Children from about eight who own studded building bricks want a figure that they build themselves, program on a tablet and watch come alive. The product is a wheeled, programmable building-block robot: a humanoid that drives about, turns its head under power, notices obstacles ahead on either side and tells colours apart. Its arms are posed by hand. A child builds it without tools, and its powered units must also go into other figures.

It must fit the bricks that children have: pitch 8.0 mm, levels of 3.2 mm, studs 4.88 mm across and 1.7 mm high, pin holes of 4.88 mm, cross axles 4.7 mm across with 1.8 mm ribs. It is used indoors, on tables and hard floors, and gets dropped, held fast and twisted.

The maker is a toy firm with its own toolroom and moulding shop. Its suppliers cover sheet metal, die casting, turned parts, springs, rubber, printing, textiles, electronics assembly and packaging.

| Target | Limit |
|---|---|
| Volume | 60,000 a year |
| Ex-works cost of the kit | about 30 euros |
| Size, forearms held forward | 270 wide, 210 long, 260 mm high |
| Mass with cells | 800 g at most |
| Supply | 4.5 V nominal, from cells that any shop sells |
| Driving time per set | 4 h |
| Speed on a hard floor, fresh cells | 0.3 to 0.6 m/s |
| Half a turn of the head | 0.4 to 1 s |
| Arms | keep any pose with a 10 g toy in each hand |
| Wheel or head held fast | no damage |
| Off | one press stops all motion, even if the software hangs |
| Tug on a lead | 20 N |
| Rules | EN 71, EN IEC 62115; cells reached only with a tool, no loose fastener |

## Design

**What the use asks of each movement**

I plan for 650 g with cells, or 6.4 N. On a hard floor I allow a tenth of that as drag, 0.64 N. The head only has to start and stop. At 87 g and about 70 mm square its inertia is about 7e-5 kg m², so reaching 6 rad/s in 0.1 s takes 0.004 N m. The hard cases come from the child, who holds a wheel or forces the head round.

**Two wheels, a skid and an upright body**

Four wheels would scrub sideways in every turn, and a castor adds a swivel. I drive two wheels, 96 mm apart on 56 mm tyres, and let the tail lean on a moulded dome 88 mm behind the axle.

A hard stop at an obstacle could pitch this robot forward, even off a table onto a child. At 0.47 m/s its energy can lift its mass by 11 mm. By estimate the centre of mass lies 25 mm behind the axle and 95 mm up, and to topple over the wheels alone it need rise by less than 5 mm. So a second dome hangs under the nose, 48 mm ahead of the axle and one level, 3.2 mm, clear of the floor. To topple over that, the centre of mass must rise by 22 mm.

The control unit is 80 mm long. Laid behind the 80 mm drive unit, whose front already stands 40 mm behind the nose, it makes the base 200 mm long, and what the right hand holds in front passes the 210 mm limit. Upright, it becomes the torso, and the base stays at 152 mm. The cells then lie 31 and 43 mm behind the axle, which keeps the skid on the floor at rest.

**Three drives from one motor**

The cost aim rules out servos. All three drives use the same brushed can motor, size 130, with module 0.5 acetal gears on 2 mm steel pins. Three gear shapes make all 16 gears: a pinion, a 26/10 cluster and a 32-tooth output.

The speed window sets the wheel ratio. Three stages would give about 1.2 m/s and five 0.18 m/s. Four give 3.2 × 2.6³ = 56:1, which is 162 rpm or 0.47 m/s free. The rated wheel torque is 0.0007 × 56 × 0.9⁴ = 0.026 N m. Two wheels push with 1.8 N, against 0.64 N of drag.

Placed end to end, two motors with shafts and terminals need 2 × 37 = 74 mm, but the wheels leave only 68 mm between them. So the motors lie across the robot, one above the other. Each passes through the common frame into a cup on the far shell. The shells are 31.8 mm apart over their faces, four studs, and only the cups stand out, in gaps between the side bricks.

The neck gets a fifth stage, 146:1, and turns at 56 rpm, so half a turn takes 0.54 s. Four stages would take 0.2 s. A worm would lock the head against a child's hand; spur gears let it turn.

Each wheel's cross axle runs in the output gear and in a holed side brick. Half the weight, 3.2 N, acts 25 mm outside that brick's bearing, and the axle's section modulus is about 7 mm³. That gives 11 MPa, reversed at every turn, where acetal's fatigue strength is about 25 MPa.

**When a child holds on**

A held wheel motor draws 4.5 V / 8.1 Ω = 0.56 A, and a resettable fuse that holds 0.25 A cuts it, as it trips surely from about 0.5 A. Cells at 3.6 V give only 0.44 A, so a smaller fuse has to be found. The neck has a 6.8 Ω resistor instead, which brings its stall torque from 0.19 down to 0.10 N m. Its last mesh is 3.3 mm wide, where the other wheels are 2.5 mm, because a forced head loads that mesh most. Even so, a head forced back at 28 rpm, half its free speed, asks about 0.28 × 1.5 = 0.42 N m, more than its teeth bear. A slip clutch must sit inside the neck unit, round the output's hub, so that it guards other figures too. It must let go between 0.10 and 0.20 N m, well short of the 0.30 N m at which the teeth may strip, though it adds pieces and cost.

**Three cells in a body four studs wide**

Driving takes about 0.13 A per motor, 0.3 A with the electronics. AAA cells of about 1 Ah would last 3 h; AA cells of about 2 Ah last 6 h. Three AA cells side by side need 43.5 mm, a body of six studs. Nested in a triangle they fit into 31.8 mm. Coil springs press each with about 5 N (4.1 mm × 1.2 N/mm).

The door hooks in with a toe at its lower end. One M2 screw shuts the upper end, and a washer keeps it in the door.

One board carries the Bluetooth controller, three H-bridges, the regulator and the button. The button toggles a latch that cuts the motor supply without the controller.

**Arms that stay where they are put**

A level arm asks about 0.045 kg × 9.81 × 0.08 m = 0.035 N m from its forearm, and nearly 0.04 N m in all. A plain snapped ball would get its whole friction from jaws spread by 0.13 mm, and so from hundredths in the mould. I use the acetal jaws to locate the 10.2 mm ball, and press a rubber pad against it with 0.35 mm of squeeze. I estimate 0.06 N m. One joint serves shoulders and elbows, with two lengths of fork.

**Sensors and leads**

Two infrared sensors lie in the nose and look ahead, and a colour sensor sits in the chest. Upright on the same studs, the infrared sensors would look at the floor and leave the nose's dome no room. All three share one housing of 2 × 3 studs. Each lead is soldered to its board, so an anchor block behind two shoulders takes the tug: 20 N on 2 × 0.9 × 2.6 mm is 4.3 MPa. How hard its PVC must be for that has to be worked out. Motor leads have moulded strain reliefs in the walls of their units. Sensor plugs have five poles and motor plugs four and two, and a motor plug fits no port but its own. No lead crosses a moving joint.

**Small mouldings by the million**

At 60,000 kits, steel moulds pay for every plastic shape. Bricks and shells are ABS, which holds the 0.08 mm stud grip. Pins, axles, forks and gears are acetal because they slide or spring. Clear pieces are polycarbonate, and the button and pads TPE. Side holes and side studs need slides; otherwise most pieces part at the foot, rim or middle plane, with 0.6° of draft on most walls. Tyres are compression-moulded rubber. Cell contacts are stamped and springs coiled, both nickel-plated. Motors, switch, connectors, screws, steel pins and cells are bought.

**From box to robot**

The factory closes the two motor units, the control unit and the sensors. The child pins the left chassis side to the wheel drive, the control unit to that side and the right side to both, then plugs in the first leads. Bonnet, tail, the nose's dome, wheels, side pods and mudguards follow. Next come the flanks with the neck drive between them, the belly, collar and breastplate, then the head and arms. The cells go in last. The door swings 30° about its toe, so that it passes under the neck drive, and cells can be changed in the finished robot.

**Check against the brief**

- Size: met; 230 mm high, and by estimate 234 mm wide and 183 mm long in the displayed pose. Arms stretched sideways pass the width.
- Mass: met by estimate, 657 g, of which the nose's dome and its bricks take 7 g.
- Supply: met, 4.5 V.
- Driving time: about 6 h by estimate; to be tested.
- Speed: met; 0.47 m/s free, about 0.4 m/s with the assumed drag.
- Head: met, 0.54 s.
- Arms: 0.06 against 0.04 N m, with toys of about 15 g; to be tested, also with pads that have relaxed.
- Held wheel or head: the fuses (on fresh cells) and resistor limit the motors; the resistor must bear 0.7 W. A slowly forced wheel asks 0.17 N m of its last mesh. A head forced slowly against its running motor asks an estimated 0.28 N m of a mesh good for 0.30 to 0.37. That is thin, and the 0.42 N m at 28 rpm is too much: not met without the clutch and smaller wheel fuses; to be tested.
- Off: met for all three motors.
- Lead tug: to be tested.
- Rules: tool access met; captive screw only once driven through its washer, so the factory must fit both to the door. The rest to be tested.
- Volume: not shown; cavities and cycle times have to be worked out.
- Cost: not costed; due before release, against 30 euros. One motor type, three gear shapes, one sensor housing and no encoders serve it.
- Bricks: sizes as asked, axles 4.68 mm for 4.7; grip to be tested.
- Other figures: met in size; units four studs wide, pin holes whole 8 mm pitches apart.
- Building: without tools but for the door's screw.
- Drops, twisting, sensing, tablet: not shown; to be tested.

The controller limits acceleration to 2 m/s², so that the nose stays up in normal driving. In a hard stop the robot tips onto the nose's dome; stops at full speed have to be tested, also at the edge of a table. Once the dome is past that edge, nothing props the nose: the energy lifts the mass by 11 mm where less than 5 mm is enough, so a hard stop there can still pitch the robot off the table, even onto a child. That stays open until a sensor sees the edge or the mass moves back.

Weak spots still open: without encoders, straight runs and head angles depend on timing, so their drift has to be measured. I accept that the shoulders tilt only about 25° each way across their jaws, and the left elbow 19°. The nose's dome may catch on sills and needs a taller ramp.

**The neck isn't ready**

The model that follows still has a neck without a clutch, and that holds up release. The next gear passes the output's hub at 0.2 mm, which leaves the clutch a ring about 2.5 mm wide inside the output gear, or room that has to be made higher up the hub. Its place, its spring and how well its torque keeps between 0.10 and 0.20 N m as it wears have to be worked out and tried.

design.py (build123d, millimetres) builds the pieces and their assembly, and ends with product, the parts list, where each made piece names the folder of its shop programs. Part 1 of 3:

FILE: design.py
import itertools
import math
from contextlib import contextmanager
from functools import cache

from build123d import *


# The common stud system; its grip needs moulds that are ground to hundredths, as all such bricks have
PITCH = 8
PLATE = 3.2  # one level
BRICK = 3 * PLATE
PLAY = 0.1  # each side of a brick stands back from the grid
STUD_D = 4.88
STUD_H = 1.7
SOCKET = 4.8  # what wall, tube and post leave for a stud
CLEAR_SOCKET = 4.85  # polycarbonate takes a lighter grip
WALL = 1.5
ROOF = 1.1
ROOM_H = PLATE - ROOF  # headroom under a plate
TUBE_D = 6.52
TUBE_BORE = 4.6
POST_D = PITCH - SOCKET
RIB = 1
LIP = 2.2  # low end of a slope
SLOPE_ROOF = 1.4
SIDE_STUD_Z = 5.6
FLANGE = 1.6  # upright of a bracket
DRAFT = 0.6
SHUT_OFF = 5  # lean of the faces on which cavity and core meet

# The common pin and cross-axle system
HOLE_D = 4.88
HOLE_Z = 5.8
SINK_D = 6.2
SINK_H = 0.8
HOLE_LAND = 2.8  # the length of a hole that has no draft
BARREL_D = 6.8  # wall round a pin hole
PIN_D = 4.96
PIN_BORE = 3
PIN_REACH = 7.7  # how far a pin enters each hole
PIN_SLOT = (1.6, 6.8)  # width, depth: up to the collar, so that the tongues spring under a child's hand
PIN_LIP = (5.3, 3.2, 0.6)  # diameter, width, length
PIN_RAMPS = (0.3, 0.2)  # lengths of the lip's lead-in and of the slope on which it lets go
PIN_WAIST = (4.8, 3, 0.4)  # the relief of a long pin between two holes: diameter, length, ramps
LIP_ROOM = (5.8, 1.2)  # width and length that are left free behind a hole
PIN_SEAT = PITCH - 2 * PLAY - SINK_H  # from a face to the edge behind which the lips catch
COLLAR = (5.9, 1.3)  # diameter, length
AXLE_D = 4.68
AXLE_RIB = 1.8
AXLE_GRIP = 0.03  # at its waist a cross hole's slots are so much narrower than the ribs
AXLE_END_GRIP = 0.04  # the same in the blind holes that hold a wheel or a forearm by an axle's end alone
BEAM_W = 7.4
BEAM_H = PITCH - 2 * PLAY
BEAM_CORES = (5.4, 7.2, 0.8)  # the pockets between a beam's holes: width, diameter left round each hole, depth; shallow, so that the rims fill
BUSH = (7.4, 6.7, 1.4)
BEVEL_GEAR = (1, 12, 2.2)  # module, teeth, bevel of each face

# Ball joints of shoulder and elbow: a rubber pad presses the ball into the eyes of an acetal fork; each holds about 0.06 N m, where a level arm asks 0.04
BALL_D = 10.2
BALL_REACH = 7  # from the brick's face
BALL_BORE = 3
STEM_D = 4.1
STEM_FOOT = (5.4, 1)  # diameter, length
JAW_GAP = 7.6
JAW_T = 2.8
JAW_D = 9
JAW_EYE = 6.5  # the ball sits in the edges of the two eyes, and spreads each jaw by 0.13
JAW_BEVEL = 1.2  # room for the stem
JAW_CHANNEL = 9.6  # the ball snaps through it into the eyes
YOKE = 5.3  # from the ball's centre to the foot of the jaws
PAD = (4.4, 6.8)  # the friction pad in the yoke: diameter, and its floor from the ball's centre
PAD_SQUEEZE = 0.35
PAD_GRIP = 0.1  # its seat is so much smaller
YOKE_FILLET = 2
YOKE_ROUND = 3.5
SHOULDER_FORK = 9  # from the ball's centre to the upper arm's brick
ELBOW_FORK = 15

# Wheels
TYRE_D = 56
TYRE_W = 28
TYRE_WALL = 2.6
TYRE_SHOULDER = 2.2
TYRE_STRETCH = 1  # the bead is so much smaller than its seat
TREAD_GROOVES = (-5, 0, 5)
TREAD_NOTCHES = 36
TREAD_GROOVE = (0.9, 0.7)  # width, depth
TREAD_NOTCH = (1.6, 1.1, 6)  # width, depth, length
TREAD_LINK = 0.25  # depth of the grooves between the notches
RIM_D = 36
RIM_LIP = (38.4, 1.2)  # diameter, width
RIM_WALL = 1.6
RIM_SPOKES = 6
RIM_HUB_D = 8

# Hands; inward counts from the plate on the back of the hand, rearward from that plate's front edge, upward from its middle
KNUCKLE = (2.5 * PITCH, PITCH / 2)  # inward, rearward
FINGER_LEG = 1.5 * PITCH - PLAY
FINGER_RIB = 4.4
THUMB_PINS = (2.5 * PITCH, (1.5 * PITCH, PITCH / 2))  # rearward, heights
CUFF = (2 * PITCH, 4.5 * PITCH, 0.4)  # the middle of the wrist brick's foot
CUFF_HOLE = 4.4  # depth
THUMB_GUARDS = {"left": 28, "right": 20}  # lengths; the right one ends behind the weapon's handle
THUMB_GUARD_H = 4.4
HANDLE = (1.5 * PITCH, 1.5 * PITCH)  # inward, rearward
HANDLE_END = -23
HANDLE_GEAR = 28
BLADE_FOOT = 33

# Mudguard panel; x counts from the face of the beams, y from its rear pin, z from the pins' axis
PANEL_PLAN = [(PLAY, -16), (4, -18), (21, -5), (22.8, 8), (23.4, 14), (23.4, 20.1), (2.6, 20.1), (2.6, 3.8), (PLAY, 3.8)]
PANEL_CROWN = (4.2, 21.5)  # width of the flat that is level with the beams, radius beyond it
PANEL_T = 1.2
PANEL_HEM = (-6.1, 0.2)  # lower face of the outer edge: height at y = 0, fall per length
PANEL_RIB = -1  # lower edge of the rib along the slot
PANEL_PINS = (-PITCH, 0)
PANEL_BOSS = (20, 8, -8)  # the middle of its upright pin hole
PANEL_SCOOP = (3.2, 4, 0.5, 6)  # above that hole: radius at the floor and at the top, shift of the top inward and rearward, height
PANEL_SKIRT = (14.2, 19.9, -10.4, 2)  # from y, to y, lower edge, corner radius

# Brow, crest, bonnet, skid and neck disc
BROW_FACET = (3.5, 1.2)  # width, depth
CREST_FACET = (3.6, 2.6)
CREST_LIP = (3, 3.1)  # reach over the next studs, height of its tip
BONNET_BOW = (1.8, 6)  # height of its ends and of its crown
BONNET_ARCH = [(-8.2, 0), (-7.95, PLATE), (7.95, PLATE), (8.2, 0)]  # its sides lean
BONNET_TILT = 26
BONNET_PIVOT = (6.5, 10)  # row and level of the bricks on whose pins it is tilted
LUG_DROP = 3  # from the underside of a plate to the pin hole in its lug
SLIDER_H = 3
DISC_H = PLATE

# Spur gears of all three drives
MODULE = 0.5
PINION_TEETH = 10
WHEEL_TEETH = 26
OUTPUT_TEETH = 32
SHIFT = 0.3  # added to the pinions, taken off the wheels
BACKLASH = 0.1
WHEEL_W = 2.5
OUTPUT_W = 3.3  # the last mesh is wider, so that it bears a head that is turned by hand
PINION_W = 3.7
MOTOR_PINION_W = 3
FIRST_LAYER = 4.8  # underside of the wheel next to the output
GEAR_STEP = 2.8  # from one layer of wheels to the next
GEAR_PIN_D = 2
GEAR_PIN_SEAT = 1.98
GEAR_PIN_REST = 2.2  # the hole in the shell that backs a pin's free end
GEAR_BORE = 2.1
GEAR_BOSS_D = 4
GEAR_FLOAT = 0.2
OUTPUT_Z = 1.1  # gearbox heights count from the middle of the motor frame
OUTPUT_HUB = (6.9, 14.7)  # diameter, upper end
SOCKET_FLOOR = 7.9
GATE_WELL = (2.6, 1.3, 4.8)  # the output gear's gate is sunk: diameter, depth, from the axis
OUTPUT_SLEEVE = (7.1, 9.4, 2.4)  # bore, outside, length of the hub's bearing
AXLE_CLEAR = 5.2

# Can motor, size 130
MOTOR_D = 20.1
MOTOR_FLATS = 15.1
MOTOR_BODY = 25
MOTOR_CAP = 5
MOTOR_TABS = 3
MOTOR_BOSS = (6.1, 1.6)
MOTOR_REAR_BOSS = (10, 2.3)
MOTOR_STOP = (8.3, 1.2)  # two ribs bear on the rim of the end cap: from the axis, thickness
MOTOR_SHAFT = (2, 9)
PINION_BORE = 1.94
MOTOR_RPM = 9400  # without load, at 4.5 V
MOTOR_OHMS = 6
MOTOR_IDLE = 0.07  # A
VOLTS = 4.5
SUPPLY_OHMS = 1.4  # cells, contacts, fuse, transistors and bridge
WHEEL_GUARD = (0.25, 0.7)  # the resettable fuse of each wheel motor: A that it holds, ohms
MOTOR_TORQUE = (0.0007, 0.0027)  # N m: rated, stalled at 4.5 V
MESH_EFFICIENCY = 0.9

# Shells of the modules
SHELL = 1.3
FRAME_T = 1.6
CRADLE = 1  # wall round a motor's can
SCREW_D = 2.2
SCREW_L = 9.5
SCREW_PILOT = 1.7
SCREW_CLEAR = 2.4
SCREW_WELL = 4.5
SCREW_BOSS = 4.4
SCREW_HEAD = (4.2, 1.8)
SCREW_SEAT = 1.2  # plastic under a screw's head
PEG = (2, 2)  # diameter, length
PEG_HOLE = 2.3
CORNER = 0.6  # radius in the corners of a shell
LEAD_NOTCH = 9  # depth
RELIEF = (6, 1.2, 0.8)  # width of a lead's strain relief, overhang and thickness of its flanges

# Twin motor module; along and height count from the wheel axis
TWIN_HALF = 2 * PITCH - PLAY
TWIN_ENDS = (-15.9, 10.6, 63.9)  # nose, step, rear
TWIN_HEIGHTS = (10.2, 18.4)  # half height of nose and body
TWIN_HEADINGS = (0, 23, 32, 0)  # from each axis to the next, output first
TWIN_HOLES = (-PITCH, 7 * PITCH)
TWIN_SCREWS = [(along, way * 14.6) for along in (14.4, 60.1) for way in (1, -1)]
TWIN_PEGS = [(-13, 7.3), (-13, -7.3)]
TWIN_LEAD = 52
TWIN_STUD_DROP = 14.2  # the forward studs under the chassis

# Low-speed motor module; along counts backward from the neck axis
NECK_RESISTOR = 6.8  # ohms in series with its motor, so that a held head strips no teeth
NECK_HEADINGS = (-43, 64, 45, -50, -3)
NECK_ENDS = (-20.7, -14.3, 19, 46)  # front of tub, front of lid, step of the tub, rear
NECK_TOP = 18.7
NECK_DEPTHS = (9.8, 23.4)
NECK_HOLES = ((-17, 31), -5.3)  # along, height
NECK_SCREWS = [(along, way * 12.1) for along in (-10.5, 42.2) for way in (1, -1)]
NECK_LEAD = 6
NECK_PIN_FLOOR = -2.6  # the two pins of the last mesh are seated so deep

# Control module; it is drawn lying on its back, the seam at z = 0
HUB_SIZE = (4, 10)  # studs
HUB_FRONT = 2 * PLATE
HUB_BACK = 10 * PLATE
HUB_HOLES = (-3.8, -11.8)
HUB_RAIL_SLOT = (1.3, 10.5)  # width, depth
HUB_CORNER_CORE = (2.4, 13)
HUB_END_WALL = 2.4
HUB_PILLARS = [(0, 30.7), (0, -35.4)]
HUB_BUTTON = (4, -20)  # in place of a stud; the bricks of the waist leave this cell open
HUB_LAMPS = [(-12, 36), (12, 36)]
HUB_PORTS = {"left eye": (8.7, -35.5, 5), "right eye": (-8.7, -35.5, 5), "wheels": (0, -26.7, 4)}  # x, y, poles
HUB_TOP_PORTS = {"colour": (-3.6, 5), "neck": (5.6, 2)}  # x, poles
HUB_TOP_MOUTH = 40.1
HUB_WIRES = {"plus": (-5.6, 29.7), "minus": (5.6, -29.7)}
LEG_ROOM = (2.6, 1.4)  # width and depth left under the legs of a socket
PORT_PLAY = 0.4
BUTTON = (5.8, 4.4, 10.7)  # diameter, lower and upper end above the switch's seat
BUTTON_PLAY = 0.7
BUTTON_GRIP = 0.3  # the soft cap is stretched by so much over the switch's plunger
BOARD = (28.6, 76.6, 1.2)
BOARD_CORNER = 1

# Battery bay and door
CELL = (14.3, 50.3)  # IEC LR6 (AA), which may be 14.5 across and 49.2 to 50.5 long
CELL_SPOTS = [(0, -10.6), (7.35, -23.2), (-7.35, -23.2)]  # x, z
CELL_LINKS = (3.9, 32.6, -0.9)  # where the wires that put the cells in series pass under the board: x, y of their ends, z
CELL_ROOM = 7.45  # from a cell's axis to the floor under it
BAY_L = 54.6
BAY_W = 29.8
BAY_WALL = 1.5
TROUGH_W = 15.2  # for the lowest cell
RIBBON = (10, 0.12, 6)  # width, thickness, glued length
CONTACT = (6, 0.15, 0.6)  # width, thickness, bend radius
CONTACT_RISE = 7.1  # from a cell's axis to the crown of its contact
CONTACT_GAP = 1.44  # between the legs of its clip, which the wall spreads
CONTACT_TAG = 4
CONTACT_PRELOAD = 4  # degrees by which the tag is bent further than it sits, so that the clip grips the wall
CONTACT_HOLE = (1.6, 1.6)  # diameter, from the tag's end
CONTACT_PLATE = 10
CONTACT_FACE = (BAY_L + BAY_WALL - CONTACT_GAP) / 2 - CONTACT[1] - (CONTACT_RISE - CONTACT[2]) * math.tan(math.radians(DRAFT))  # from the middle of the bay, at a cell's axis
CELL_SPRING = (4.8, 0.45, 4, 8)  # outside diameter, wire, active coils, free length: 5.2 N on this cell, 3.8 N on the shortest
CELL_SPRING_L = 2 * CONTACT_FACE - CELL[1]
DOOR_END = 37.3  # from the middle
DOOR_RIBS = [(0, 4), (14.1, 3), (-14.1, 3)]  # x, height
DOOR_RIB_T = 1.2
DOOR_TOE = (8, 2.1, 2.4)  # width, reach beyond the door, height of its window
DOOR_SWING = 30
DOOR_SCREW_SPOT = (0, 34.3)
DOOR_SCREW = (2, 6, 4, 1.6)  # ISO 7045 M2 x 6: diameter, length, diameter and height of the head
DOOR_WASHER = (1.94, 4.5, 0.5)  # bore, outside, thickness: it grips the thread and keeps the screw in the door
INSERT = (3, 4)  # brass, M2: diameter, length
INSERT_GRIP = 0.08
DOOR_PILLAR_D = 6.8

# Tactile switch PTS645, 6 x 6 x 9.5, soldered to the main board
SWITCH = (6, 3.5)  # width, height of the body
SWITCH_PLUNGER = (3.5, 9.5)  # diameter, top
SWITCH_LEGS = (9, 4.5, 0.7)  # span, spacing, width
SWITCH_TRAVEL = 0.25

# Connectors JST ZH, 1.5 mm pitch, with legs through the board; each plug has an angled boot that is moulded onto its lead
POLE = 1.5
HEADERS = {"Top": (3.5, 4.5), "Side": (3.7, 6)}  # thickness, depth
TOP_LEGS = 0.45  # from the socket's middle
SIDE_LEGS = 4.5  # from its mouth
SENSOR_POLES = 5  # the motors have fewer
PLUG_NOSE = (0.3, 2.2, 3)  # width beyond the poles, thickness, length
PLUG_KEY = 0.3
PLUG_CHEEKS = (0.7, 3.4, 3)  # thickness, width, length; a motor's plug straddles its own socket with them, and butts on any wider one
BOOT = (0.8, 5, 7)  # overhang at each end, thickness, height
BOOT_LEAD = 5  # height at which the lead leaves
WIRE_D = 0.9
WIRE_PITCH = 1
CORE_D = 0.6  # the cores of a sensor's flat lead, which lie side by side
BEND = 3.8
CUP_CORNER = (9.2, 6.6)  # from a motor's axis to its wires
EYE_WAY = [(9.9, 24.6, 14.4, 0, 90), (9.9, 37.3, 21.9, 40, 45), (9.9, 50, 29.4, 0, 0), (9.9, 55.5, 29.4, 0, 0), (8.7, 63.3, 29.4, 0, 0)]  # x, y, z, climb, twist
COLOUR_LOOP = (28, 2.4)  # length and radius of the slack in the colour sensor's lead, which is tucked under the neck module

# Sensor housing: a brick of 2 x 3 studs
SENSOR_BOARD = (12.4, 18.6, 1)
SENSOR_BOARD_Y = -0.9
SENSOR_WINDOW = (10, 3.4, 5.3)  # width, height, height of its middle
SENSOR_FRAME = (0.8, 0.3)  # width and depth of the sunk frame round the window
SENSOR_GROOVE = (3.2, 2.2)  # width and depth of the lead's groove in the rear end
SENSOR_LENS = (3.2, 4.6, 4)  # diameter, flange, y
SENSOR_ANCHOR = (5, 1.2, 2.6)  # the block that is moulded onto the lead: width, thickness, height
SENSOR_PADS = (1, 6.9)  # pitch and place on the board
SENSOR_BOSS_D = 5.2
SENSOR_BAFFLE = (1, 5)  # x and length of the wall between lamps and receiver
SENSOR_PEGS = [(-4, 0), (4, 0)]  # on the board
SENSOR_SLITS = (5, 2.6)  # from the middle, length
SENSOR_BARB = 0.4

# The model; its grid starts at the foot of the nose
WHEEL_Y = 7 * PITCH
TRACK = 12 * PITCH
HUB_FACE_Y = 69.8
DECK_ROW = 17.5  # studs above the wheel axis
NECK_Y = 97
NECK_GAP = DISC_H + 2 * PLAY  # between deck and head
SHOULDER = (5 * PITCH + BALL_REACH, HUB_FACE_Y + 11 * PLATE - HOLE_Z, HOLE_Z + 16 * PITCH)
WRIST = (CUFF[0], CUFF[1] + PITCH + BALL_REACH, CUFF[2] + HOLE_Z)  # the elbow's ball
ARM_POSE = {"left": ((30, 0, 0), (30, 0, 0)), "right": ((31, -6, 7), (28, 49, 2))}  # upper arm and forearm: out, down, swing
BALL_RANGES = {  # until stem, jaws or bricks meet
    "left shoulder": {"tilt": [-24, 24], "lean": [-35, 89], "turn": [-80, 46]},
    "left elbow": {"tilt": [-19, 19], "lean": [-153, 42], "turn": [-180, 16]},
    "right shoulder": {"tilt": [-27, 22], "lean": [-89, 23], "turn": [-45, 82]},
    "right elbow": {"tilt": [-39, 52], "lean": [-41, 30], "turn": [-140, 27]},
}
TRAVEL = 120

BASE = Pos(0, -WHEEL_Y, TYRE_D / 2 - HOLE_Z)
CHEST = BASE * Pos(0, HUB_FACE_Y, HOLE_Z) * Rot(90, 0, 0)
TWIN = {side: BASE * Plane((0, WHEEL_Y, HOLE_Z), (0, 1, 0), (s, 0, 0)).location for side, s in (("left", 1), ("right", -1))}
HUB = CHEST * Pos(0, 8 * PITCH, -HUB_FRONT)
DOOR = HUB * Pos(0, 0, -HUB_BACK) * Rot(0, 180, 0)
SWITCH_SEAT = HUB * Pos(*HUB_BUTTON, BOARD[2])
DECK_Z = HOLE_Z + (DECK_ROW + 0.5) * PITCH
NECK = BASE * Pos(0, NECK_Y, DECK_Z - NECK_TOP) * Rot(0, 0, 90)
HEAD = BASE * Pos(0, NECK_Y, DECK_Z + NECK_GAP + PLATE)

COLOURS = {"Orange": "#e8641b plastic", "Blue": "#1b7fc4 plastic", "White": "#ecebe8 plastic", "Black": "#1e1e20 plastic", "Grey": "#85888c plastic", "Red": "#5c1219 plastic", "Clear": "clear"}

LOW = (Align.CENTER, Align.CENTER, Align.MIN)
HIGH = (Align.CENTER, Align.CENTER, Align.MAX)


def span(studs):
    return studs * PITCH - 2 * PLAY


def row(count):
    return [(k - (count - 1) / 2) * PITCH for k in range(count)]


def grid(wide, long):
    return list(itertools.product(row(wide), row(long)))


def rectangle(wide, long, radius=0, at=(0, 0)):
    with BuildSketch() as outline:
        with Locations(at):
            RectangleRounded(wide, long, radius) if radius else Rectangle(wide, long)
    return outline.sketch


def circles(diameter, spots=((0, 0),)):
    with BuildSketch() as outline:
        with Locations(*spots):
            Circle(diameter / 2)
    return outline.sketch


def polygon(corners):
    area = sum(a[0] * b[1] - b[0] * a[1] for a, b in zip(corners, [*corners[1:], corners[0]]))
    with BuildSketch() as outline:
        Polygon(*(corners if area > 0 else corners[::-1]), align=None)
    return outline.sketch


def inset(outline, by):
    with BuildSketch() as smaller:
        add(outline)
        offset(amount=-by, kind=Kind.INTERSECTION)
    return smaller.sketch


def cross():
    """Section of the standard cross axle."""
    with BuildSketch() as section:
        Rectangle(2 * AXLE_D, AXLE_RIB)
        Rectangle(AXLE_RIB, 2 * AXLE_D)
        Circle(AXLE_D / 2, mode=Mode.INTERSECT)
    return section.sketch


def pull(outline, start, end, draft=0, mode=Mode.ADD):
    """Extrudes an outline from one height to another; with draft it narrows on the way."""
    way = math.copysign(1, end - start)
    for face in outline.faces():
        face = face if face.normal_at().Z * way > 0 else -face
        extrude(Pos(0, 0, start) * face, abs(end - start), taper=draft, mode=mode)


def both_ways(outline, height, mode=Mode.ADD):
    """Extrudes an outline to both sides of the parting at z = 0, with draft."""
    for way in (1, -1):
        pull(outline, 0, way * height / 2, DRAFT if mode == Mode.ADD else -DRAFT, mode)


def across(profile, mode=Mode.INTERSECT):
    """Runs a side view, drawn in y and z, right through the piece."""
    extrude(Plane.YZ * profile, 10 * PITCH, both=True, mode=mode)


def studs(spots, height):
    if spots:
        pull(circles(STUD_D, spots), height, height + STUD_H, DRAFT)


def side_studs(spots, face):
    """Studs at (x, z) on the face that looks toward -y."""
    extrude(Plane.XZ.offset(face - ROOF / 2) * circles(STUD_D, spots), STUD_H + ROOF / 2)


def pin_holes(plane, spots, depth, through=False):
    """Standard pin holes, sunk at the mouth, from a plane inward."""
    waist = (depth - HOLE_LAND) / (2 if through else 1)
    flare = (waist - SINK_H) * math.tan(math.radians(DRAFT))
    mouth = [(SINK_D / 2, 0), (SINK_D / 2 - PLAY / 2, -SINK_H), (HOLE_D / 2 + flare, -SINK_H), (HOLE_D / 2, -waist)]
    far = [(r, -depth - z) for r, z in mouth[::-1]] if through else [(HOLE_D / 2, -depth)]
    with BuildPart() as core:
        revolve(Plane.XZ * polygon([(0, 0), *mouth, *far, (0, -depth)]))
    add([plane.location * Pos(x, y) * core.part for x, y in spots], mode=Mode.SUBTRACT)


def cross_hole(waist, *ends, plane=Plane.XY, grip=AXLE_GRIP):
    """The standard cross hole, which widens from its waist toward each end."""
    for end in ends:
        with BuildPart() as core:
            for turn in (0, 90):
                pull(Rot(0, 0, turn) * rectangle(2 * AXLE_D, AXLE_RIB - grip), waist, end, -DRAFT)
            pull(circles(AXLE_D + PLAY), waist, end, -DRAFT, Mode.INTERSECT)
        add(plane.location * core.part, mode=Mode.SUBTRACT)


def underside(wide, long, height, plan=None, ceiling=None, holes=()):
    """The room under a brick, with the tubes or posts that grip the studs below."""
    room = inset(plan or rectangle(span(wide), span(long)), WALL)
    with BuildPart() as hollow:
        pull(room, 0, height, DRAFT)
        if ceiling:
            across(ceiling)
        if min(wide, long) > 1:
            tubes = [spot for spot in grid(wide - 1, long - 1) if room.faces()[0].is_inside(spot)]
            for spot in tubes:
                with Locations(spot):
                    cone(TUBE_D, height, -DRAFT, Mode.SUBTRACT)
            for spot in tubes:
                if (circles(TUBE_D, [spot]) - room).area < 0.01:
                    with Locations(spot):
                        cone(TUBE_BORE, height, DRAFT)
            if ceiling:
                across(ceiling)
        else:
            for along in row(max(wide, long) - 1):
                spot, rib = ((0, along), (PITCH, RIB)) if long > 1 else ((along, 0), (RIB, PITCH))
                pull(rectangle(*rib, at=spot), 0, height, -DRAFT, Mode.SUBTRACT)
                with Locations(spot):
                    cone(POST_D, height, -DRAFT, Mode.SUBTRACT)
        for y in holes:
            across(circles(BARREL_D, [(y, HOLE_Z)]) + rectangle(BARREL_D, BARREL_D, at=(y, HOLE_Z + BARREL_D / 2)), Mode.SUBTRACT)
    return hollow.part


def cone(diameter, height, draft, mode=Mode.ADD):
    """A round core or boss that stands on the current place and narrows upward by its draft."""
    if draft:
        Cone(diameter / 2, diameter / 2 - height * math.tan(math.radians(draft)), height, align=LOW, mode=mode)
    else:
        Cylinder(diameter / 2, height, align=LOW, mode=mode)


def brick(wide, long, levels=3, top=None, sideways=False):
    """Brick, plate or tile; top lists its studs if they are not on every cell."""
    height = levels * PLATE
    with BuildPart() as piece:
        pull(rectangle(span(wide), span(long)), 0, height, DRAFT)
        add(underside(wide, long, height - ROOF), mode=Mode.SUBTRACT)
        studs(grid(wide, long) if top is None else top, height)
        if sideways:
            side_studs([(x, SIDE_STUD_Z) for x in row(wide)], span(long) / 2)
    return piece.part


def holed_brick(long, axle=False):
    """A brick one stud wide with pin holes between its studs, or with one cross hole."""
    holes = row(max(long - 1, 1))
    with BuildPart() as piece:
        pull(rectangle(span(1), span(long)), 0, BRICK, DRAFT)
        add(underside(1, long, BRICK - ROOF, holes=holes), mode=Mode.SUBTRACT)
        studs(grid(1, long), BRICK)
        if axle:
            cross_hole(0, PITCH, -PITCH, plane=Plane.YZ.shift_origin((0, 0, HOLE_Z)))
        else:
            pin_holes(Plane.YZ.offset(span(1) / 2), [(y, HOLE_Z) for y in holes], span(1), through=True)
    return piece.part


def slope_side(long, height, flat, shape, lip=LIP):
    """Side view of a slope whose low end looks toward -y: "straight", "curved", or "bow" with two low ends."""
    end = span(long) / 2
    crest = end - flat * PITCH
    with BuildSketch() as view:
        with BuildLine():
            if shape == "bow":
                ThreePointArc((-end, lip), (0, height), (end, lip))
            elif shape == "curved":
                TangentArc((crest, height), (-end, lip), tangent=(-1, 0))
            else:
                Line((crest, height), (-end, lip))
            rear = [(end, lip)] if shape == "bow" else [(crest, height), (end + 1, height)]
            Polyline(*rear, (end + 1, -PLATE), (-end - 1, -PLATE), (-end, lip))
        make_face()
    return view.sketch


def slope(wide, long, levels, shape, flat=0, studded=False, step=0, plan=None):
    """A slope; flat counts the level cells at its high end, step those that stand one plate higher."""
    height = levels * PLATE
    side = slope_side(long, height, flat, shape)
    ceiling = Pos(0, -SLOPE_ROOF) * side + rectangle(span(long), 2 * (STUD_H + PLAY))
    with BuildPart() as piece:
        pull(plan or rectangle(span(wide), span(long)), 0, height, DRAFT)
        across(side)
        for first, count, floor in ((0, long - step, 0), (long - step, step, PLATE)):
            if count:
                middle = (first + (count - long) / 2) * PITCH
                room = underside(wide, count, height - floor - ROOF, plan, Pos(-middle, -floor) * ceiling)
                add(Pos(0, middle, floor) * room, mode=Mode.SUBTRACT)
        if step:
            edge = (long / 2 - step) * PITCH - PLAY
            across(polygon([(edge, 0), (edge + PLAY / 2, PLATE), (span(long), PLATE), (span(long), 0)]), Mode.SUBTRACT)
        if studded:
            studs(grid(wide, long)[-flat:], height)
    return piece.part


def shaped_plate(wide, long, plan, top, notches=()):
    """A plate of any outline; notches are (x, y, turn) where a stud below passes its wall."""
    with BuildPart() as piece:
        pull(plan, 0, PLATE)
        add(underside(wide, long, ROOM_H, plan), mode=Mode.SUBTRACT)
        for x, y, turn in notches:
            with Locations(Location((x, y, 0), turn)):
                Box(SOCKET, SOCKET, ROOM_H, align=LOW, mode=Mode.SUBTRACT)
        studs(top, PLATE)
    return piece.part


def wedge_plate(rows, hand):
    """A wedge plate, tip toward -y; rows counts the studs of each column from the straight edge, which lies at -x for hand 1."""
    wide, long = len(rows), rows[0]
    x, y = span(wide) / 2, span(long) / 2
    tip, heel = Vector(span(1) - x, -y), Vector(x, y - max(span(rows[-1]), WALL))
    corners = [(-x, y), (-x, -y), (tip.X, tip.Y), (heel.X, heel.Y), (x, y)]
    top = [(hand * u, v) for u, count in zip(row(wide), rows) for v in row(long)[long - count:]]
    edge = [(tip.X + (heel.X - tip.X) * (v - tip.Y) / (heel.Y - tip.Y), v) for v in row(long)[1:long - rows[-1]]]
    return shaped_plate(wide, long, polygon([(hand * u, v) for u, v in corners]), top, [(hand * u, v, 0) for u, v in edge])


def cut_corner_plate(rows, cut):
    """A plate that narrows toward -y; rows counts the studs of each row from the long edge."""
    wide, long = rows[0], len(rows)
    x, y, end = span(wide) / 2, span(long) / 2, span(rows[-1]) / 2
    half = [(x, y), (x, cut * PITCH - y), (end, -y)] if cut < long else [(x, y), (end, -y)]
    top = [(u, v) for v, count in zip(row(long)[::-1], rows) for u in row(count)]
    notches = [(way * (count + 1) * PITCH / 2, v, 45) for v, count in zip(row(long)[-2::-1], rows[1:]) for way in (1, -1)]
    return shaped_plate(wide, long, polygon(half + [(-u, v) for u, v in half[::-1]]), top, notches)


def round_tile(hole=0, stud=False):
    """A round tile of two studs' width, notched for the four studs below."""
    with BuildPart() as piece:
        pull(circles(span(2)), 0, PLATE)
        pull(circles(span(2) - 2 * WALL), 0, ROOM_H, mode=Mode.SUBTRACT)
        with PolarLocations(0, 2, 45, 180):
            Box(2 * PITCH, SOCKET, ROOM_H, align=LOW, mode=Mode.SUBTRACT)
        pull(circles(TUBE_D), 0, ROOM_H)
        pull(circles(TUBE_BORE), 0, ROOM_H, mode=Mode.SUBTRACT)
        studs([(0, 0)] * stud, PLATE)
        pull(circles(hole), 0, PLATE + STUD_H, mode=Mode.SUBTRACT)
    return piece.part


def corner_tile(size):
    """A quarter ring one stud wide, round toward +x and -y."""
    centre = (-size * PITCH / 2, size * PITCH / 2)
    with BuildSketch() as plan:
        with Locations(centre):
            Circle(size * PITCH - PLAY)
            if size > 1:
                Circle((size - 1) * PITCH + PLAY, mode=Mode.SUBTRACT)
        Rectangle(span(size), span(size), mode=Mode.INTERSECT)
    with BuildPart() as piece:
        pull(plan.sketch, 0, PLATE)
        pull(circles(SOCKET, [(u, u) for u in row(size)]), 0, ROOM_H, mode=Mode.SUBTRACT)
        if size == 1:
            pull(Rot(0, 0, -45) * rectangle(PITCH, SOCKET - PLAY, at=(PITCH / 2, 0)), 0, ROOM_H, mode=Mode.SUBTRACT)
    return piece.part


def beam_pockets(holes):
    """The waisted pockets in both faces of a beam, between neighbouring holes."""
    wide, ring, deep = BEAM_CORES
    for a, b in itertools.combinations(holes, 2):
        if math.dist(a, b) == PITCH:
            size = (PITCH, wide) if a[1] == b[1] else (wide, PITCH)
            pocket = rectangle(*size, at=(Vector(a) + Vector(b)) / 2) - circles(ring, [a, b])
            for way in (1, -1):
                pull(pocket, way * BEAM_H / 2, way * (BEAM_H / 2 - deep), DRAFT, Mode.SUBTRACT)


def beam(path):
    """A studless beam through the corners of path, with pin holes along z; a slanted stretch has a slot."""
    holes, slots = set(), []
    with BuildSketch() as plan:
        for a, b in zip(path, path[1:]):
            a, b = Vector(a) * PITCH, Vector(b) * PITCH
            place = Location((a + b) / 2, math.degrees(math.atan2(b.Y - a.Y, b.X - a.X)))
            with Locations(place):
                SlotCenterToCenter((b - a).length, BEAM_W)
            if a.X != b.X and a.Y != b.Y:
                slots.append((place, (b - a).length - 2 * PITCH))
            else:
                count = round((b - a).length / PITCH)
                holes |= {tuple(round(v) for v in a + (b - a) * k / count)[:2] for k in range(count + 1)}
    with BuildPart() as piece:
        both_ways(plan.sketch, BEAM_H)
        pin_holes(Plane.XY.offset(BEAM_H / 2), sorted(holes), BEAM_H, through=True)
        beam_pockets(sorted(holes))
        for place, length in slots:
            with BuildSketch() as slot:
                with Locations(place):
                    SlotCenterToCenter(length, HOLE_D)
            both_ways(slot.sketch, BEAM_H, Mode.SUBTRACT)
    return piece.part


def pin(holes):
    """A friction pin along z, slit at both ends, where two lips snap behind the hole; its collar lies at z = 0, one hole's depth from the lower end."""
    top, (lip, wide, long), (lead_in, release) = PIN_REACH + (holes - 2) * PITCH, PIN_LIP, PIN_RAMPS
    with BuildPart() as lips:
        for end, way in ((top, 1), (-PIN_REACH, -1)):
            barb = [(0, -long), (PIN_D / 2, -long), (lip / 2, release - long), (lip / 2, -lead_in), (PIN_D / 2 - PLAY, 0), (0, 0)]
            revolve(Plane.XZ * polygon([(r, end + way * z) for r, z in barb]))
        Box(PITCH, wide, 6 * PITCH, mode=Mode.INTERSECT)
    with BuildPart() as piece:
        pull(circles(PIN_D), -PIN_REACH, top)
        chamfer(piece.edges().filter_by(GeomType.CIRCLE), 0.3)
        add(lips.part)
        Cylinder(COLLAR[0] / 2, COLLAR[1])
        for end in (-PIN_REACH, top):
            pull(circles(PIN_BORE), (top - PIN_REACH) / 2, end, -DRAFT, Mode.SUBTRACT)
        with Locations((0, 0, -PIN_REACH), (0, 0, top)):
            Box(PIN_SLOT[0], PITCH, 2 * PIN_SLOT[1], mode=Mode.SUBTRACT)
    return piece.part


def pin_half():
    """The lower half of a pin, up to the middle of its collar."""
    with BuildPart() as half:
        add(pin(2))
        pull(circles(PITCH), 0, -PITCH, mode=Mode.INTERSECT)
    return half.part


def axle(long):
    with BuildPart() as piece:
        Cylinder(AXLE_D / 2 + PLAY, span(long))
        chamfer(piece.edges().filter_by(GeomType.CIRCLE), 0.5)
        extrude(cross(), span(long) / 2, both=True, mode=Mode.INTERSECT)
    return piece.part


def stub(face):
    """The cross axle on a ball or fork: it runs toward +y from the face that stops it."""
    with BuildPart() as piece:
        extrude(Plane.XZ.offset(PLAY - face) * circles(AXLE_D + 2 * PLAY), -PIN_REACH - PLAY)
        chamfer(piece.edges().group_by(Axis.Y)[-1], 0.5)
        extrude(Plane.XZ * cross(), -face - PITCH, mode=Mode.INTERSECT)
    return piece.part


def jaw_room():
    """The gap between a fork's jaws, with the channel that leads the ball in from -y, and the seat of the pad."""
    half, mouth, slant = JAW_GAP / 2, -3 * PITCH, math.tan(math.radians(DRAFT))
    side = [(half - YOKE * slant, YOKE), (half - mouth * slant, mouth)]
    bevel = [(0, 0), (half, 0), (half, JAW_D / 2 - JAW_BEVEL), (half + JAW_BEVEL + PLAY, JAW_D / 2 + PLAY), (0, JAW_D / 2 + PLAY)]
    with BuildSketch() as plan:
        add(polygon(side + [(-x, y) for x, y in side[::-1]]))
        fillet(plan.vertices().group_by(Axis.Y)[-1], YOKE_FILLET)
    with BuildPart() as room:
        extrude(plan.sketch, JAW_D / 2 + RIB, both=True)
        extrude(Plane.XZ * circles(JAW_CHANNEL), -mouth, taper=-DRAFT)
        extrude(Plane.XZ * circles(PAD[0] - PAD_GRIP), -PAD[1])
        for way in (1, -1):
            revolve(Plane.XZ * polygon([(way * (x - PLAY) if x else 0, z) for x, z in bevel]), Axis.X, 180)
    return room.part


def fork(reach):
    """Two springy jaws at +x and -x of a ball at the origin, on a ribbed neck that runs toward +y."""
    back = SHOULDER_FORK - PLAY
    with BuildPart() as piece:
        both_ways(rectangle(JAW_GAP + 2 * JAW_T, 2 * back, YOKE_ROUND), JAW_D + PLAY)
        across(circles(JAW_D) + rectangle(2 * back, JAW_D, at=(back, 0)) - circles(JAW_EYE))
        add(jaw_room(), mode=Mode.SUBTRACT)
        if reach > SHOULDER_FORK:
            long, middle = reach - SHOULDER_FORK + RIB, (reach + SHOULDER_FORK - RIB) / 2 - PLAY
            both_ways(rectangle(JAW_GAP, long, at=(0, middle)), WALL)
            for x in (-JAW_GAP / 2, 0, JAW_GAP / 2):
                both_ways(rectangle(WALL, long, at=(x, middle)), BEAM_W)
        add(stub(reach - PLAY))
    return piece.part


def under_crown(drop=0):
    """All that lies under the mudguard's curved face, or under one that lies drop inside it."""
    flat, radius = PANEL_CROWN
    with BuildPart() as below:
        with BuildSketch(Plane.XZ):
            with Locations((0, BEAM_W / 2 - radius)):
                SlotCenterToCenter(2 * flat, 2 * (radius - drop))
        extrude(amount=10 * PITCH, both=True)
    return below.part


def under_panel():
    """All that lies under the mudguard's shell, whose outer edge ends on a plane that falls toward the rear."""
    (z, fall), far = PANEL_HEM, 10 * PITCH
    with BuildPart() as below:
        add(under_crown(PANEL_T))
        across(polygon([(-far, z + fall * far), (far, z - fall * far), (far, -far), (-far, -far)]), Mode.ADD)
    return below.part


def mudguard(hand):
    """A curved fairing on two pins, with a scoop over an upright pin hole and a skirt behind it; hand 1 falls away toward +x."""
    (x, y, z), (floor, mouth, shift, high), (first, last, hem, corner) = PANEL_BOSS, PANEL_SCOOP, PANEL_SKIRT
    plan, edge, slot, seat, middle = polygon([(hand * u, v) for u, v in PANEL_PLAN]), PANEL_PLAN[4][0], PANEL_PLAN[6], z + PITCH / 2, sum(PANEL_PINS) / 2
    scoop = lambda more, drop: [Pos(hand * x, y, seat - drop) * circles(2 * (floor + more)), Pos(hand * (x - shift), y + shift, seat + high) * circles(2 * (mouth + more))]
    with BuildPart() as lug:  # the pins' lips snap behind it
        pull(rectangle(PIN_SEAT, PITCH + BEAM_W, at=(hand * (PIN_SEAT / 2 + PLAY), middle)), BEAM_W / 2, -BEAM_W / 2, DRAFT)
        across(rectangle(PITCH + BEAM_W, 2 * BEAM_W, BEAM_W / 2 - PLAY, (middle, BEAM_W / 2)))
    with BuildPart() as skirt:
        pull(rectangle(2 * PANEL_T, last - first, at=(hand * (edge - PLAY - PANEL_T), (first + last) / 2)), seat, hem, DRAFT)
        across(rectangle(last - first, -2 * hem, corner, ((first + last) / 2, 0)))
    with BuildPart() as foot:
        pull(circles(BEAM_W, [(hand * x, y)]), seat, seat - PITCH, DRAFT)
        add(under_panel(), mode=Mode.INTERSECT)
    with BuildPart() as crest:
        pull(circles(BEAM_W + 2 * PLAY, [(hand * x, y)]), seat - PITCH, seat, DRAFT)
        add(under_panel(), mode=Mode.SUBTRACT)
    with BuildPart() as piece:
        pull(plan, -2 * PITCH, PITCH)
        add(under_panel(), mode=Mode.SUBTRACT)
        add([lug.part, skirt.part])
        pull(rectangle(WALL, slot[1] - PITCH / 4, at=(hand * (slot[0] + PLAY + WALL / 2), slot[1] / 2 + PITCH / 8 - PLAY)), BEAM_W / 2, PANEL_RIB, DRAFT)
        loft(scoop(PANEL_T, PANEL_T))
        add(under_crown(), mode=Mode.INTERSECT)
        add([foot.part, crest.part])
        loft(scoop(0, 0), mode=Mode.SUBTRACT)
        pin_holes(Plane.XY.offset(seat), [(hand * x, y)], PITCH, through=True)
        pin_holes(Plane((hand * PLAY, 0, 0), (0, 1, 0), (-hand, 0, 0)), [(along, 0) for along in PANEL_PINS], BEAM_H)
    return piece.part


def wedge_slope(hand):
    """A curved slope whose low end is cut to a point; a notch clears the stud there."""
    x, y = span(1) / 2, span(2) / 2
    plan = polygon([(hand * u, v) for u, v in ((-x, y), (-x, -y), (WALL - x, -y), (x, 0), (x, y))])
    with BuildPart() as piece:
        pull(plan, 0, ROOM_H)
        pull(plan, ROOM_H, 2 * PLATE, DRAFT)
        across(slope_side(2, 2 * PLATE, 0, "curved"))
        add(Pos(0, PITCH / 2) * underside(1, 1, PLATE + ROOF), mode=Mode.SUBTRACT)
        pull(rectangle(PITCH, STUD_D + PLAY, at=(hand * (PITCH - STUD_D - PLAY) / 2, -PITCH / 2)), 0, STUD_H + PLAY, mode=Mode.SUBTRACT)
    return piece.part


def faceted(reach, high, low, facet):
    """A curved face with a facet along each side: level at the rear of a brick of 2 x 2, and low at reach from there."""
    (wide, deep), half = facet, span(2) / 2
    radius = (reach ** 2 + (high - low) ** 2) / (2 * (high - low))
    side = [(half, 0), (half, radius - deep), (half - wide, radius)]
    centre = Plane((0, half, high - radius), (1, 0, 0), (0, -1, 0))
    revolve(centre * polygon(side + [(-u, v) for u, v in side[::-1]]), Axis(centre.origin, centre.x_dir), mode=Mode.INTERSECT)


def make_brow_crown():
    """The middle of the brow: a curved slope with a facet along each side."""
    long, high = span(2), 2 * PLATE
    with BuildPart() as piece:
        pull(rectangle(long, long), 0, high, DRAFT)
        faceted(long, high, LIP, BROW_FACET)
        add(Pos(0, PITCH / 2) * underside(2, 1, PLATE), mode=Mode.SUBTRACT)
        pull(rectangle(long - 2 * WALL, SOCKET - WALL, at=(0, (WALL - SOCKET) / 2)), 0, STUD_H + PLAY, DRAFT, Mode.SUBTRACT)
    return piece.part


def make_crest_slope_2x2():
    """Half of the crest: its long edges are chamfered, and its lip reaches over the next row of studs."""
    (reach, tip), long, foot = CREST_LIP, span(2), STUD_H + 2 * PLAY
    with BuildPart() as room:
        add(underside(2, 2, BRICK))
        faceted(long + reach, BRICK - SLOPE_ROOF, tip - SLOPE_ROOF, CREST_FACET)
    with BuildPart() as piece:
        pull(rectangle(long, long), 0, foot)
        pull(rectangle(long, long + reach, at=(0, -reach / 2)), foot, BRICK, DRAFT)
        faceted(long + reach, BRICK, tip, CREST_FACET)
        add(room.part, mode=Mode.SUBTRACT)
    return piece.part


def make_arch_bow_1x4():
    """A thin bow that stands on its end cells; its middle is one plate clear."""
    low, high = BONNET_BOW
    with BuildPart() as piece:
        pull(rectangle(span(1), span(4)), 0, high, DRAFT)
        across(slope_side(4, high, 0, "bow", low))
        across(polygon(BONNET_ARCH), Mode.SUBTRACT)
        for y in row(4)[::3]:
            add(Pos(0, y) * underside(1, 1, STUD_H + PLAY), mode=Mode.SUBTRACT)
    return piece.part


def make_lug_plate_1x2():
    """A plate with a pin hole in a lug under its rear stud, which is hollow."""
    with BuildPart() as lug:
        pull(rectangle(span(1), BEAM_W, at=(0, PITCH / 2)), 0, -LUG_DROP - BEAM_W / 2, DRAFT)
        across(circles(BEAM_W, [(PITCH / 2, -LUG_DROP)]) + rectangle(BEAM_W, 2 * LUG_DROP, at=(PITCH / 2, 0)))
    with BuildPart() as piece:
        pull(rectangle(span(1), span(2)), 0, PLATE, DRAFT)
        add(Pos(0, -PITCH / 2) * underside(1, 1, ROOM_H), mode=Mode.SUBTRACT)
        add(lug.part)
        studs(grid(1, 2), PLATE)
        pull(circles(PIN_BORE, [(0, PITCH / 2)]), PLATE + STUD_H, HOLE_D / 2 + WALL - LUG_DROP, DRAFT, Mode.SUBTRACT)
        pin_holes(Plane.YZ.offset(span(1) / 2), [(PITCH / 2, -LUG_DROP)], span(1), through=True)
    return piece.part


def make_wedge_slope_left():
    return wedge_slope(-1)


def make_wedge_slope_right():
    return wedge_slope(1)


def make_mudguard_left():
    return mudguard(1)


def make_mudguard_right():
    return mudguard(-1)


def make_inverted_slope_1x2():
    end = span(2) / 2
    side = polygon([(-end - 1, BRICK), (-end, BRICK - LIP), (PLAY, 0), (end + 1, 0), (end + 1, BRICK)])
    with BuildPart() as well:
        pull(rectangle(SOCKET, SOCKET + 1, WALL / 2, (0, 0.5 - PITCH / 2)), BRICK, 0, DRAFT)
        across(Pos(0, 2 * SLOPE_ROOF - ROOF) * side)
    with BuildPart() as piece:
        pull(rectangle(span(1), span(2)), 0, BRICK, DRAFT)
        across(side)
        add(Pos(0, PITCH / 2) * underside(1, 1, BRICK - ROOF), mode=Mode.SUBTRACT)
        add(well.part, mode=Mode.SUBTRACT)
        studs([(0, PITCH / 2)], BRICK)
    return piece.part


def make_bracket_2x1():
    face = PITCH / 2 + FLANGE
    with BuildPart() as piece:
        pull(rectangle(span(2), span(1) + FLANGE + PLAY, at=(0, -(FLANGE + PLAY) / 2)), 0, PLATE, DRAFT)
        pull(rectangle(span(2), FLANGE - PLAY, at=(0, (FLANGE - PLAY) / 2 - face)), 0, PLATE - span(2), DRAFT)
        add(underside(2, 1, ROOM_H), mode=Mode.SUBTRACT)
        studs(grid(2, 1), PLATE)
        side_studs([(x, PLATE - PITCH + z) for x, z in grid(2, 2)], face)
    return piece.part


def make_round_corner_plate_3x3():
    with BuildSketch() as plan:
        Rectangle(span(3), span(3))
        fillet(plan.vertices().sort_by_distance((span(3), -span(3), 0))[0], 2 * PITCH - PLAY)
    turns = [math.atan2(y - PITCH / 2, x + PITCH / 2) for x, y in ((PITCH, 0), (PITCH, -PITCH), (0, -PITCH))]
    notches = [((2 * PITCH - WALL) * math.cos(turn) - PITCH / 2, (2 * PITCH - WALL) * math.sin(turn) + PITCH / 2, math.degrees(turn)) for turn in turns]
    return shaped_plate(3, 3, plan.sketch, [spot for spot in grid(3, 3) if spot != (PITCH, -PITCH)], notches)


def make_round_plate_1x1():
    with BuildPart() as piece:
        pull(circles(span(1)), ROOM_H, PLATE)
        pull(circles(BARREL_D), 0, ROOM_H)
        pull(circles(CLEAR_SOCKET), 0, ROOM_H, mode=Mode.SUBTRACT)
        pull(circles(STUD_D), PLATE, PLATE + STUD_H)
    return piece.part


def make_slider_2x2():
    """A shallow dome that plugs in under a plate: the tail's skid, the prop under the nose, and the boss on the blaster."""
    with BuildPart() as piece:
        with BuildSketch(Plane.XZ):
            with BuildLine():
                TangentArc((0, -SLIDER_H), (span(2) / 2, -ROOF), tangent=(1, 0))
                Polyline((span(2) / 2, -ROOF), (span(2) / 2, 0), (0, 0), (0, -SLIDER_H))
            make_face()
        revolve()
        pull(circles(STUD_D, grid(2, 2)) & circles(span(2) - 2 * PLAY), 0, STUD_H)
    return piece.part


def make_neck_disc():
    """A round plate with a cross hole."""
    with BuildPart() as piece:
        pull(circles(span(4)), 0, DISC_H, DRAFT)
        pull(circles(span(4) - 2 * WALL), 0, DISC_H - WALL, DRAFT, Mode.SUBTRACT)
        pull(circles(BUSH[0]), 0, DISC_H - WALL, -DRAFT)
        cross_hole(DISC_H, 0)
        studs([(x, y) for x, y in grid(4, 4) if math.hypot(x, y) < 2 * PITCH], DISC_H)
    return piece.part


def make_bush():
    rim, waist, end = BUSH
    with BuildPart() as piece:
        Cylinder(waist / 2, BEAM_H)
        with Locations(*[(0, 0, way * (BEAM_H - end) / 2) for way in (1, -1)]):
            Cylinder(rim / 2, end)
        cross_hole(0, BEAM_H, -BEAM_H)
    return piece.part


def make_bevel_gear():
    """The kit's small double bevel gear, here a collar on the blaster's handle."""
    module, count, bevel = BEVEL_GEAR
    tip, half = module * (count / 2 + 1), BEAM_H / 2
    side = [(0, half), (tip - bevel, half), (tip, half - bevel)]
    with BuildPart() as piece:
        pull(teeth(count, 0, module), -half, half)
        revolve(Plane.XZ * polygon(side + [(r, -z) for r, z in side[::-1]]), mode=Mode.INTERSECT)
        cross_hole(0, BEAM_H, -BEAM_H)
    return piece.part


def make_facet_tile_2x2():
    """A tile on two cells of a diagonal; the corner between them is cut off toward -x and +y, and clears the stud there."""
    edge = span(2) / 2
    plan = polygon([(-edge, -edge), (-PLAY, -edge), (-PLAY, PLAY), (edge, PLAY), (edge, edge), (0, edge), (-edge, 0)])
    with BuildPart() as piece:
        pull(plan, 0, PLATE)
        pull(circles(CLEAR_SOCKET, [(u, u) for u in row(2)]), 0, ROOM_H, mode=Mode.SUBTRACT)
        pull(circles(STUD_D + 2 * PLAY, [(-PITCH / 2, PITCH / 2)]), 0, ROOM_H, mode=Mode.SUBTRACT)
    return piece.part

def make_barrel():
    """A tube that takes a pin at its lower end, with a window for the lips."""
    with BuildPart() as piece:
        for way in (1, -1):
            pull(circles(BEAM_W), PITCH, PITCH + way * (PITCH - PLAY), DRAFT)
        pull(circles(HOLE_D + PLAY), PITCH, span(2) + PLATE)
        pin_holes(Plane((0, 0, PLAY), z_dir=(0, 0, -1)), [(0, 0)], PITCH - PLAY)
        pull(circles(PIN_BORE), PITCH, span(3), -DRAFT, Mode.SUBTRACT)
        with Locations((0, 0, PIN_SEAT + PLAY)):
            Box(PITCH, PIN_LIP[1] + 4 * PLAY, LIP_ROOM[1], align=LOW, mode=Mode.SUBTRACT)
    return piece.part


def make_ball():
    """The ball lies at the origin; its stem and axle run toward +y."""
    with BuildPart() as piece:
        Sphere(BALL_D / 2, rotation=(90, 0, 0))
        extrude(Plane.XZ * circles(STEM_D), PLAY - BALL_REACH)
        with Locations(Plane.XZ.offset(PLAY - BALL_REACH)):
            Cone(STEM_FOOT[0] / 2, STEM_D / 2 - PLAY, STEM_FOOT[1], align=LOW)
        add(stub(BALL_REACH - PLAY))
        both_ways(circles(BALL_BORE), 2 * BALL_D, Mode.SUBTRACT)
    return piece.part


def make_friction_pad():
    """A rubber plug in a fork's yoke, with the ball's centre at the origin; its hollow face is drawn as moulded, before the ball squeezes it."""
    diameter, floor = PAD
    with BuildPart() as piece:
        pull(circles(diameter), 0, floor)
        with Locations((0, 0, -PAD_SQUEEZE)):
            Sphere(BALL_D / 2, mode=Mode.SUBTRACT)
    return piece.part


def make_finger():
    """A right-angle connector: a pin hole in the knuckle at the origin, and a cross hole in each ribbed leg, toward +x and +y."""
    foot = FINGER_LEG - BEAM_H
    with BuildPart() as leg:
        for wide, high in ((BEAM_W, FINGER_RIB), (FINGER_RIB, BEAM_H)):
            both_ways(rectangle(FINGER_LEG, wide, at=(FINGER_LEG / 2, 0)), high)
        extrude(Plane.YZ * circles(BEAM_H), FINGER_LEG, mode=Mode.INTERSECT)
        cross_hole(foot, FINGER_LEG, plane=Plane.YZ)
    with BuildPart() as piece:
        both_ways(circles(BEAM_W + 2 * PLAY), BEAM_H)
        add([leg.part, Rot(0, 0, 90) * leg.part])
        pin_holes(Plane.XY.offset(BEAM_H / 2), [(0, 0)], BEAM_H, through=True)
    return piece.part


def make_cross_block():
    """A cross hole along z at the origin, and a pin hole along x one pitch toward +y."""
    with BuildPart() as piece:
        both_ways(circles(BEAM_H) + rectangle(BEAM_H, PITCH + BEAM_W / 2, at=(0, PITCH / 2 + BEAM_W / 4)), BEAM_H)
        across(circles(BEAM_W, [(PITCH, 0)]) + rectangle(2 * PITCH, BEAM_W))
        cross_hole(0, BEAM_H, -BEAM_H)
        pin_holes(Plane.YZ.offset(BEAM_H / 2), [(PITCH, 0)], BEAM_H, through=True)
    return piece.part


def wrist_brick(hand):
    """A brick of 2 x 2 with a cross hole for the ball in its rear; a lug with two pin holes reaches forward from its outer half, toward +x for hand 1."""
    half, outer, ahead = span(2) / 2, hand * PITCH / 2, THUMB_PINS[0] - CUFF[1]
    holes = [(ahead, z - CUFF[2]) for z in row(2)]
    top, reach = holes[1][1] + BEAM_W / 2, -ahead - half
    with BuildPart() as lug:
        both_ways(rectangle(BEAM_H, BEAM_W, at=(outer, ahead)), 2 * (PITCH + RIB))
        across(rectangle(BEAM_W, PITCH + BEAM_W, BEAM_W / 2 - PLAY, (ahead, -CUFF[2])))
        pull(rectangle(BEAM_H, reach + RIB, at=(outer, (ahead - half + RIB) / 2)), 0, top, DRAFT)
        pull(rectangle(SOCKET, reach - BEAM_W / 2 - RIB / 2, at=(outer, (ahead + BEAM_W / 2 + RIB / 2 - half) / 2)), 0, top - WALL, DRAFT, Mode.SUBTRACT)
    with BuildPart() as room:
        add(underside(2, 2, BRICK - ROOF))
        boss = circles(BARREL_D, [(0, HOLE_Z)]) + rectangle(BARREL_D, BARREL_D, at=(0, HOLE_Z + BARREL_D / 2))
        extrude(Plane.XZ.offset(BARREL_D / 2) * boss, -2 * PITCH, mode=Mode.SUBTRACT)
        extrude(Plane.YZ * boss, -hand * PITCH, mode=Mode.SUBTRACT)
    with BuildPart() as piece:
        pull(rectangle(span(2), span(2)), 0, BRICK, DRAFT)
        add(room.part, mode=Mode.SUBTRACT)
        add(lug.part)
        studs(grid(2, 2), BRICK)
        cross_hole(-PLAY, PITCH, plane=Plane((0, 0, HOLE_Z), (1, 0, 0), (0, 1, 0)), grip=AXLE_END_GRIP)
        pin_holes(Plane.YZ.offset(outer + BEAM_H / 2), holes, BEAM_H, through=True)
        pin_holes(Plane((-hand * half, 0, HOLE_Z), (0, 1, 0), (-hand, 0, 0)), [(0, 0)], CUFF_HOLE)
    return piece.part


def make_wrist_brick_left():
    return wrist_brick(1)


def make_wrist_brick_right():
    return wrist_brick(-1)


def make_angle_tile_2x2():
    """A tile on three cells; the one toward +x and -y is left out."""
    plan = rectangle(span(2), span(2)) - rectangle(PITCH + 2 * PLAY, PITCH + 2 * PLAY, at=(PITCH / 2, -PITCH / 2))
    with BuildPart() as piece:
        pull(plan, 0, PLATE)
        pull(inset(plan, WALL), 0, ROOM_H, mode=Mode.SUBTRACT)
        pull(circles(POST_D, [(-PITCH / 2, 0), (0, PITCH / 2)]) + rectangle(PITCH - WALL, RIB, at=(-PITCH / 2, 0)) + rectangle(RIB, PITCH - WALL, at=(0, PITCH / 2)), 0, ROOM_H)
    return piece.part


def thumb_guard(long):
    """A flat bow on the stud under its rear end, which lies at the origin."""
    middle, cells = (PITCH - long) / 2, long / PITCH
    with BuildPart() as piece:
        pull(rectangle(span(1), span(cells), at=(0, middle)), 0, THUMB_GUARD_H, DRAFT)
        across(Pos(middle, 0) * slope_side(cells, THUMB_GUARD_H, 0, "bow"))
        add(underside(1, 1, STUD_H + PLAY), mode=Mode.SUBTRACT)
        pull(rectangle(SOCKET, long - PITCH - 2 * WALL, at=(0, middle - (PITCH - WALL) / 2)), 0, STUD_H + PLAY, DRAFT, Mode.SUBTRACT)
    return piece.part


def make_thumb_guard_left():
    return thumb_guard(THUMB_GUARDS["left"])


def make_thumb_guard_right():
    return thumb_guard(THUMB_GUARDS["right"])


def make_half_pin():
    """A pin on one side of its collar, a stud on the other."""
    with BuildPart() as piece:
        add(pin_half())
        pull(circles(STUD_D), 0, STUD_H)
    return piece.part


def make_axle_pin():
    """A pin on one side of its collar, a cross axle on the other."""
    with BuildPart() as piece:
        add(pin_half())
        add(Rot(90, 0, 0) * stub(0))
    return piece.part


def make_tyre():
    (groove, depth), bore = TREAD_GROOVE, RIM_D - TYRE_STRETCH
    with BuildPart() as piece:
        with BuildSketch(Plane.XZ) as section:
            with Locations(((TYRE_D + bore) / 4, 0)):
                Rectangle((TYRE_D - bore) / 2, TYRE_W)
            fillet(section.vertices().group_by(Axis.X)[-1], TYRE_SHOULDER)
            with Locations((RIM_D / 2 - TYRE_WALL, 0)):
                RectangleRounded(TYRE_D - RIM_D, TYRE_W - 2 * TYRE_WALL, 1, mode=Mode.SUBTRACT)
            with Locations(*[(RIM_D / 2, way * TYRE_W / 2) for way in (1, -1)]):
                Rectangle(RIM_LIP[0] - RIM_D - TYRE_STRETCH, 2 * RIM_WALL, mode=Mode.SUBTRACT)
            with Locations(*[(TYRE_D / 2, z) for z in TREAD_GROOVES]):
                Rectangle(2 * depth, groove, mode=Mode.SUBTRACT)
        revolve()
        with Locations((0, 0, TYRE_W / 2), (0, 0, -TYRE_W / 2)):
            with PolarLocations(TYRE_D / 2, TREAD_NOTCHES):
                Box(2 * TREAD_NOTCH[1], TREAD_NOTCH[0], 2 * TREAD_NOTCH[2], mode=Mode.SUBTRACT)
        for way in (1, -1):  # a short groove links the ends of each pair of notches
            with Locations((0, 0, way * (TYRE_W / 2 - TREAD_NOTCH[2] + groove / 2))):
                with PolarLocations(TYRE_D / 2, TREAD_NOTCHES // 2, way * 180 / TREAD_NOTCHES):
                    Box(2 * TREAD_LINK, math.pi * TYRE_D / TREAD_NOTCHES, groove, mode=Mode.SUBTRACT)
    return piece.part


def make_rim():
    half = TYRE_W / 2
    with BuildPart() as piece:
        Cylinder(RIM_D / 2, TYRE_W)
        for way in (1, -1):
            revolve(Plane.XZ * polygon([(0, way * half), (RIM_LIP[0] / 2, way * half), (RIM_LIP[0] / 2, way * (half - RIM_LIP[1])), (RIM_D / 2, way * (half - RIM_WALL)), (0, way * (half - RIM_WALL))]))
            hollow_out(circles(RIM_D - 2 * RIM_WALL), way * half, way * RIM_WALL / 2, RIM_WALL / 2)
            pull(circles(RIM_HUB_D), 0, way * PITCH, DRAFT)
            for spoke in PolarLocations(RIM_D / 4, RIM_SPOKES):
                pull(spoke * rectangle(RIM_D / 2 - RIM_WALL, RIM_WALL), 0, way * PITCH / 2, DRAFT)
        cross_hole(0, half, -half)
    return piece.part


def make_thumb():
    """A T-shaped beam: its bar lies along x, its stem toward -y."""
    return beam([(-1, 0), (1, 0), (0, 0), (0, -2)])


def make_spacer():
    """Half a beam's thickness."""
    half = BEAM_H / 4
    with BuildPart() as piece:
        both_ways(circles(BEAM_W + PLAY), 2 * half)
        pull(circles(HOLE_D), -half, half, mode=Mode.SUBTRACT)
        for way in (1, -1):
            pull(circles(SINK_D - PLAY), way * half, way * (half - SINK_H), DRAFT, Mode.SUBTRACT)
    return piece.part


def make_axle_2():
    return axle(2)


def make_axle_6():
    return axle(6)


def make_axle_10():
    return axle(10)


def make_axle_brick_1x2():
    return holed_brick(2, axle=True)


def make_beam_1x4():
    return beam([(0, 0), (0, 3)])


def make_beam_1x6():
    return beam([(0, 0), (5, 0)])


def make_bent_beam():
    return beam([(0, 0), (0, 2), (2, 4), (8, 4)])


def make_bow_1x4():
    return slope(1, 4, 2, "bow")


def make_brick_1x1():
    return brick(1, 1)


def make_brick_1x2():
    return brick(1, 2)


def make_brick_1x4():
    return brick(1, 4)


def make_brick_1x6():
    return brick(1, 6)


def make_brick_2x2():
    return brick(2, 2)


def make_brick_2x4():
    return brick(2, 4)


def make_brick_2x6():
    return brick(2, 6)


def make_cheese_slope_1x1():
    return slope(1, 1, 2, "straight")


def make_cheese_slope_2x1():
    return slope(2, 1, 2, "straight")


def make_corner_tile_1x1():
    return corner_tile(1)


def make_corner_tile_2x2():
    return corner_tile(2)


def make_curved_slope_1x2():
    return slope(1, 2, 2, "curved")


def make_curved_slope_1x3():
    return slope(1, 3, 3, "curved")


def make_curved_slope_1x4():
    return slope(1, 4, 3, "curved", step=2)


def make_curved_slope_1x6():
    return slope(1, 6, 3, "curved", flat=2, studded=True)


def make_curved_slope_2x2():
    return slope(2, 2, 2, "curved")


def make_cut_corner_plate_6x3():
    return cut_corner_plate((6, 4, 2), 2)


def make_elbow_fork():
    return fork(ELBOW_FORK)


def make_gear_pin_8():
    return gear_pin(8)
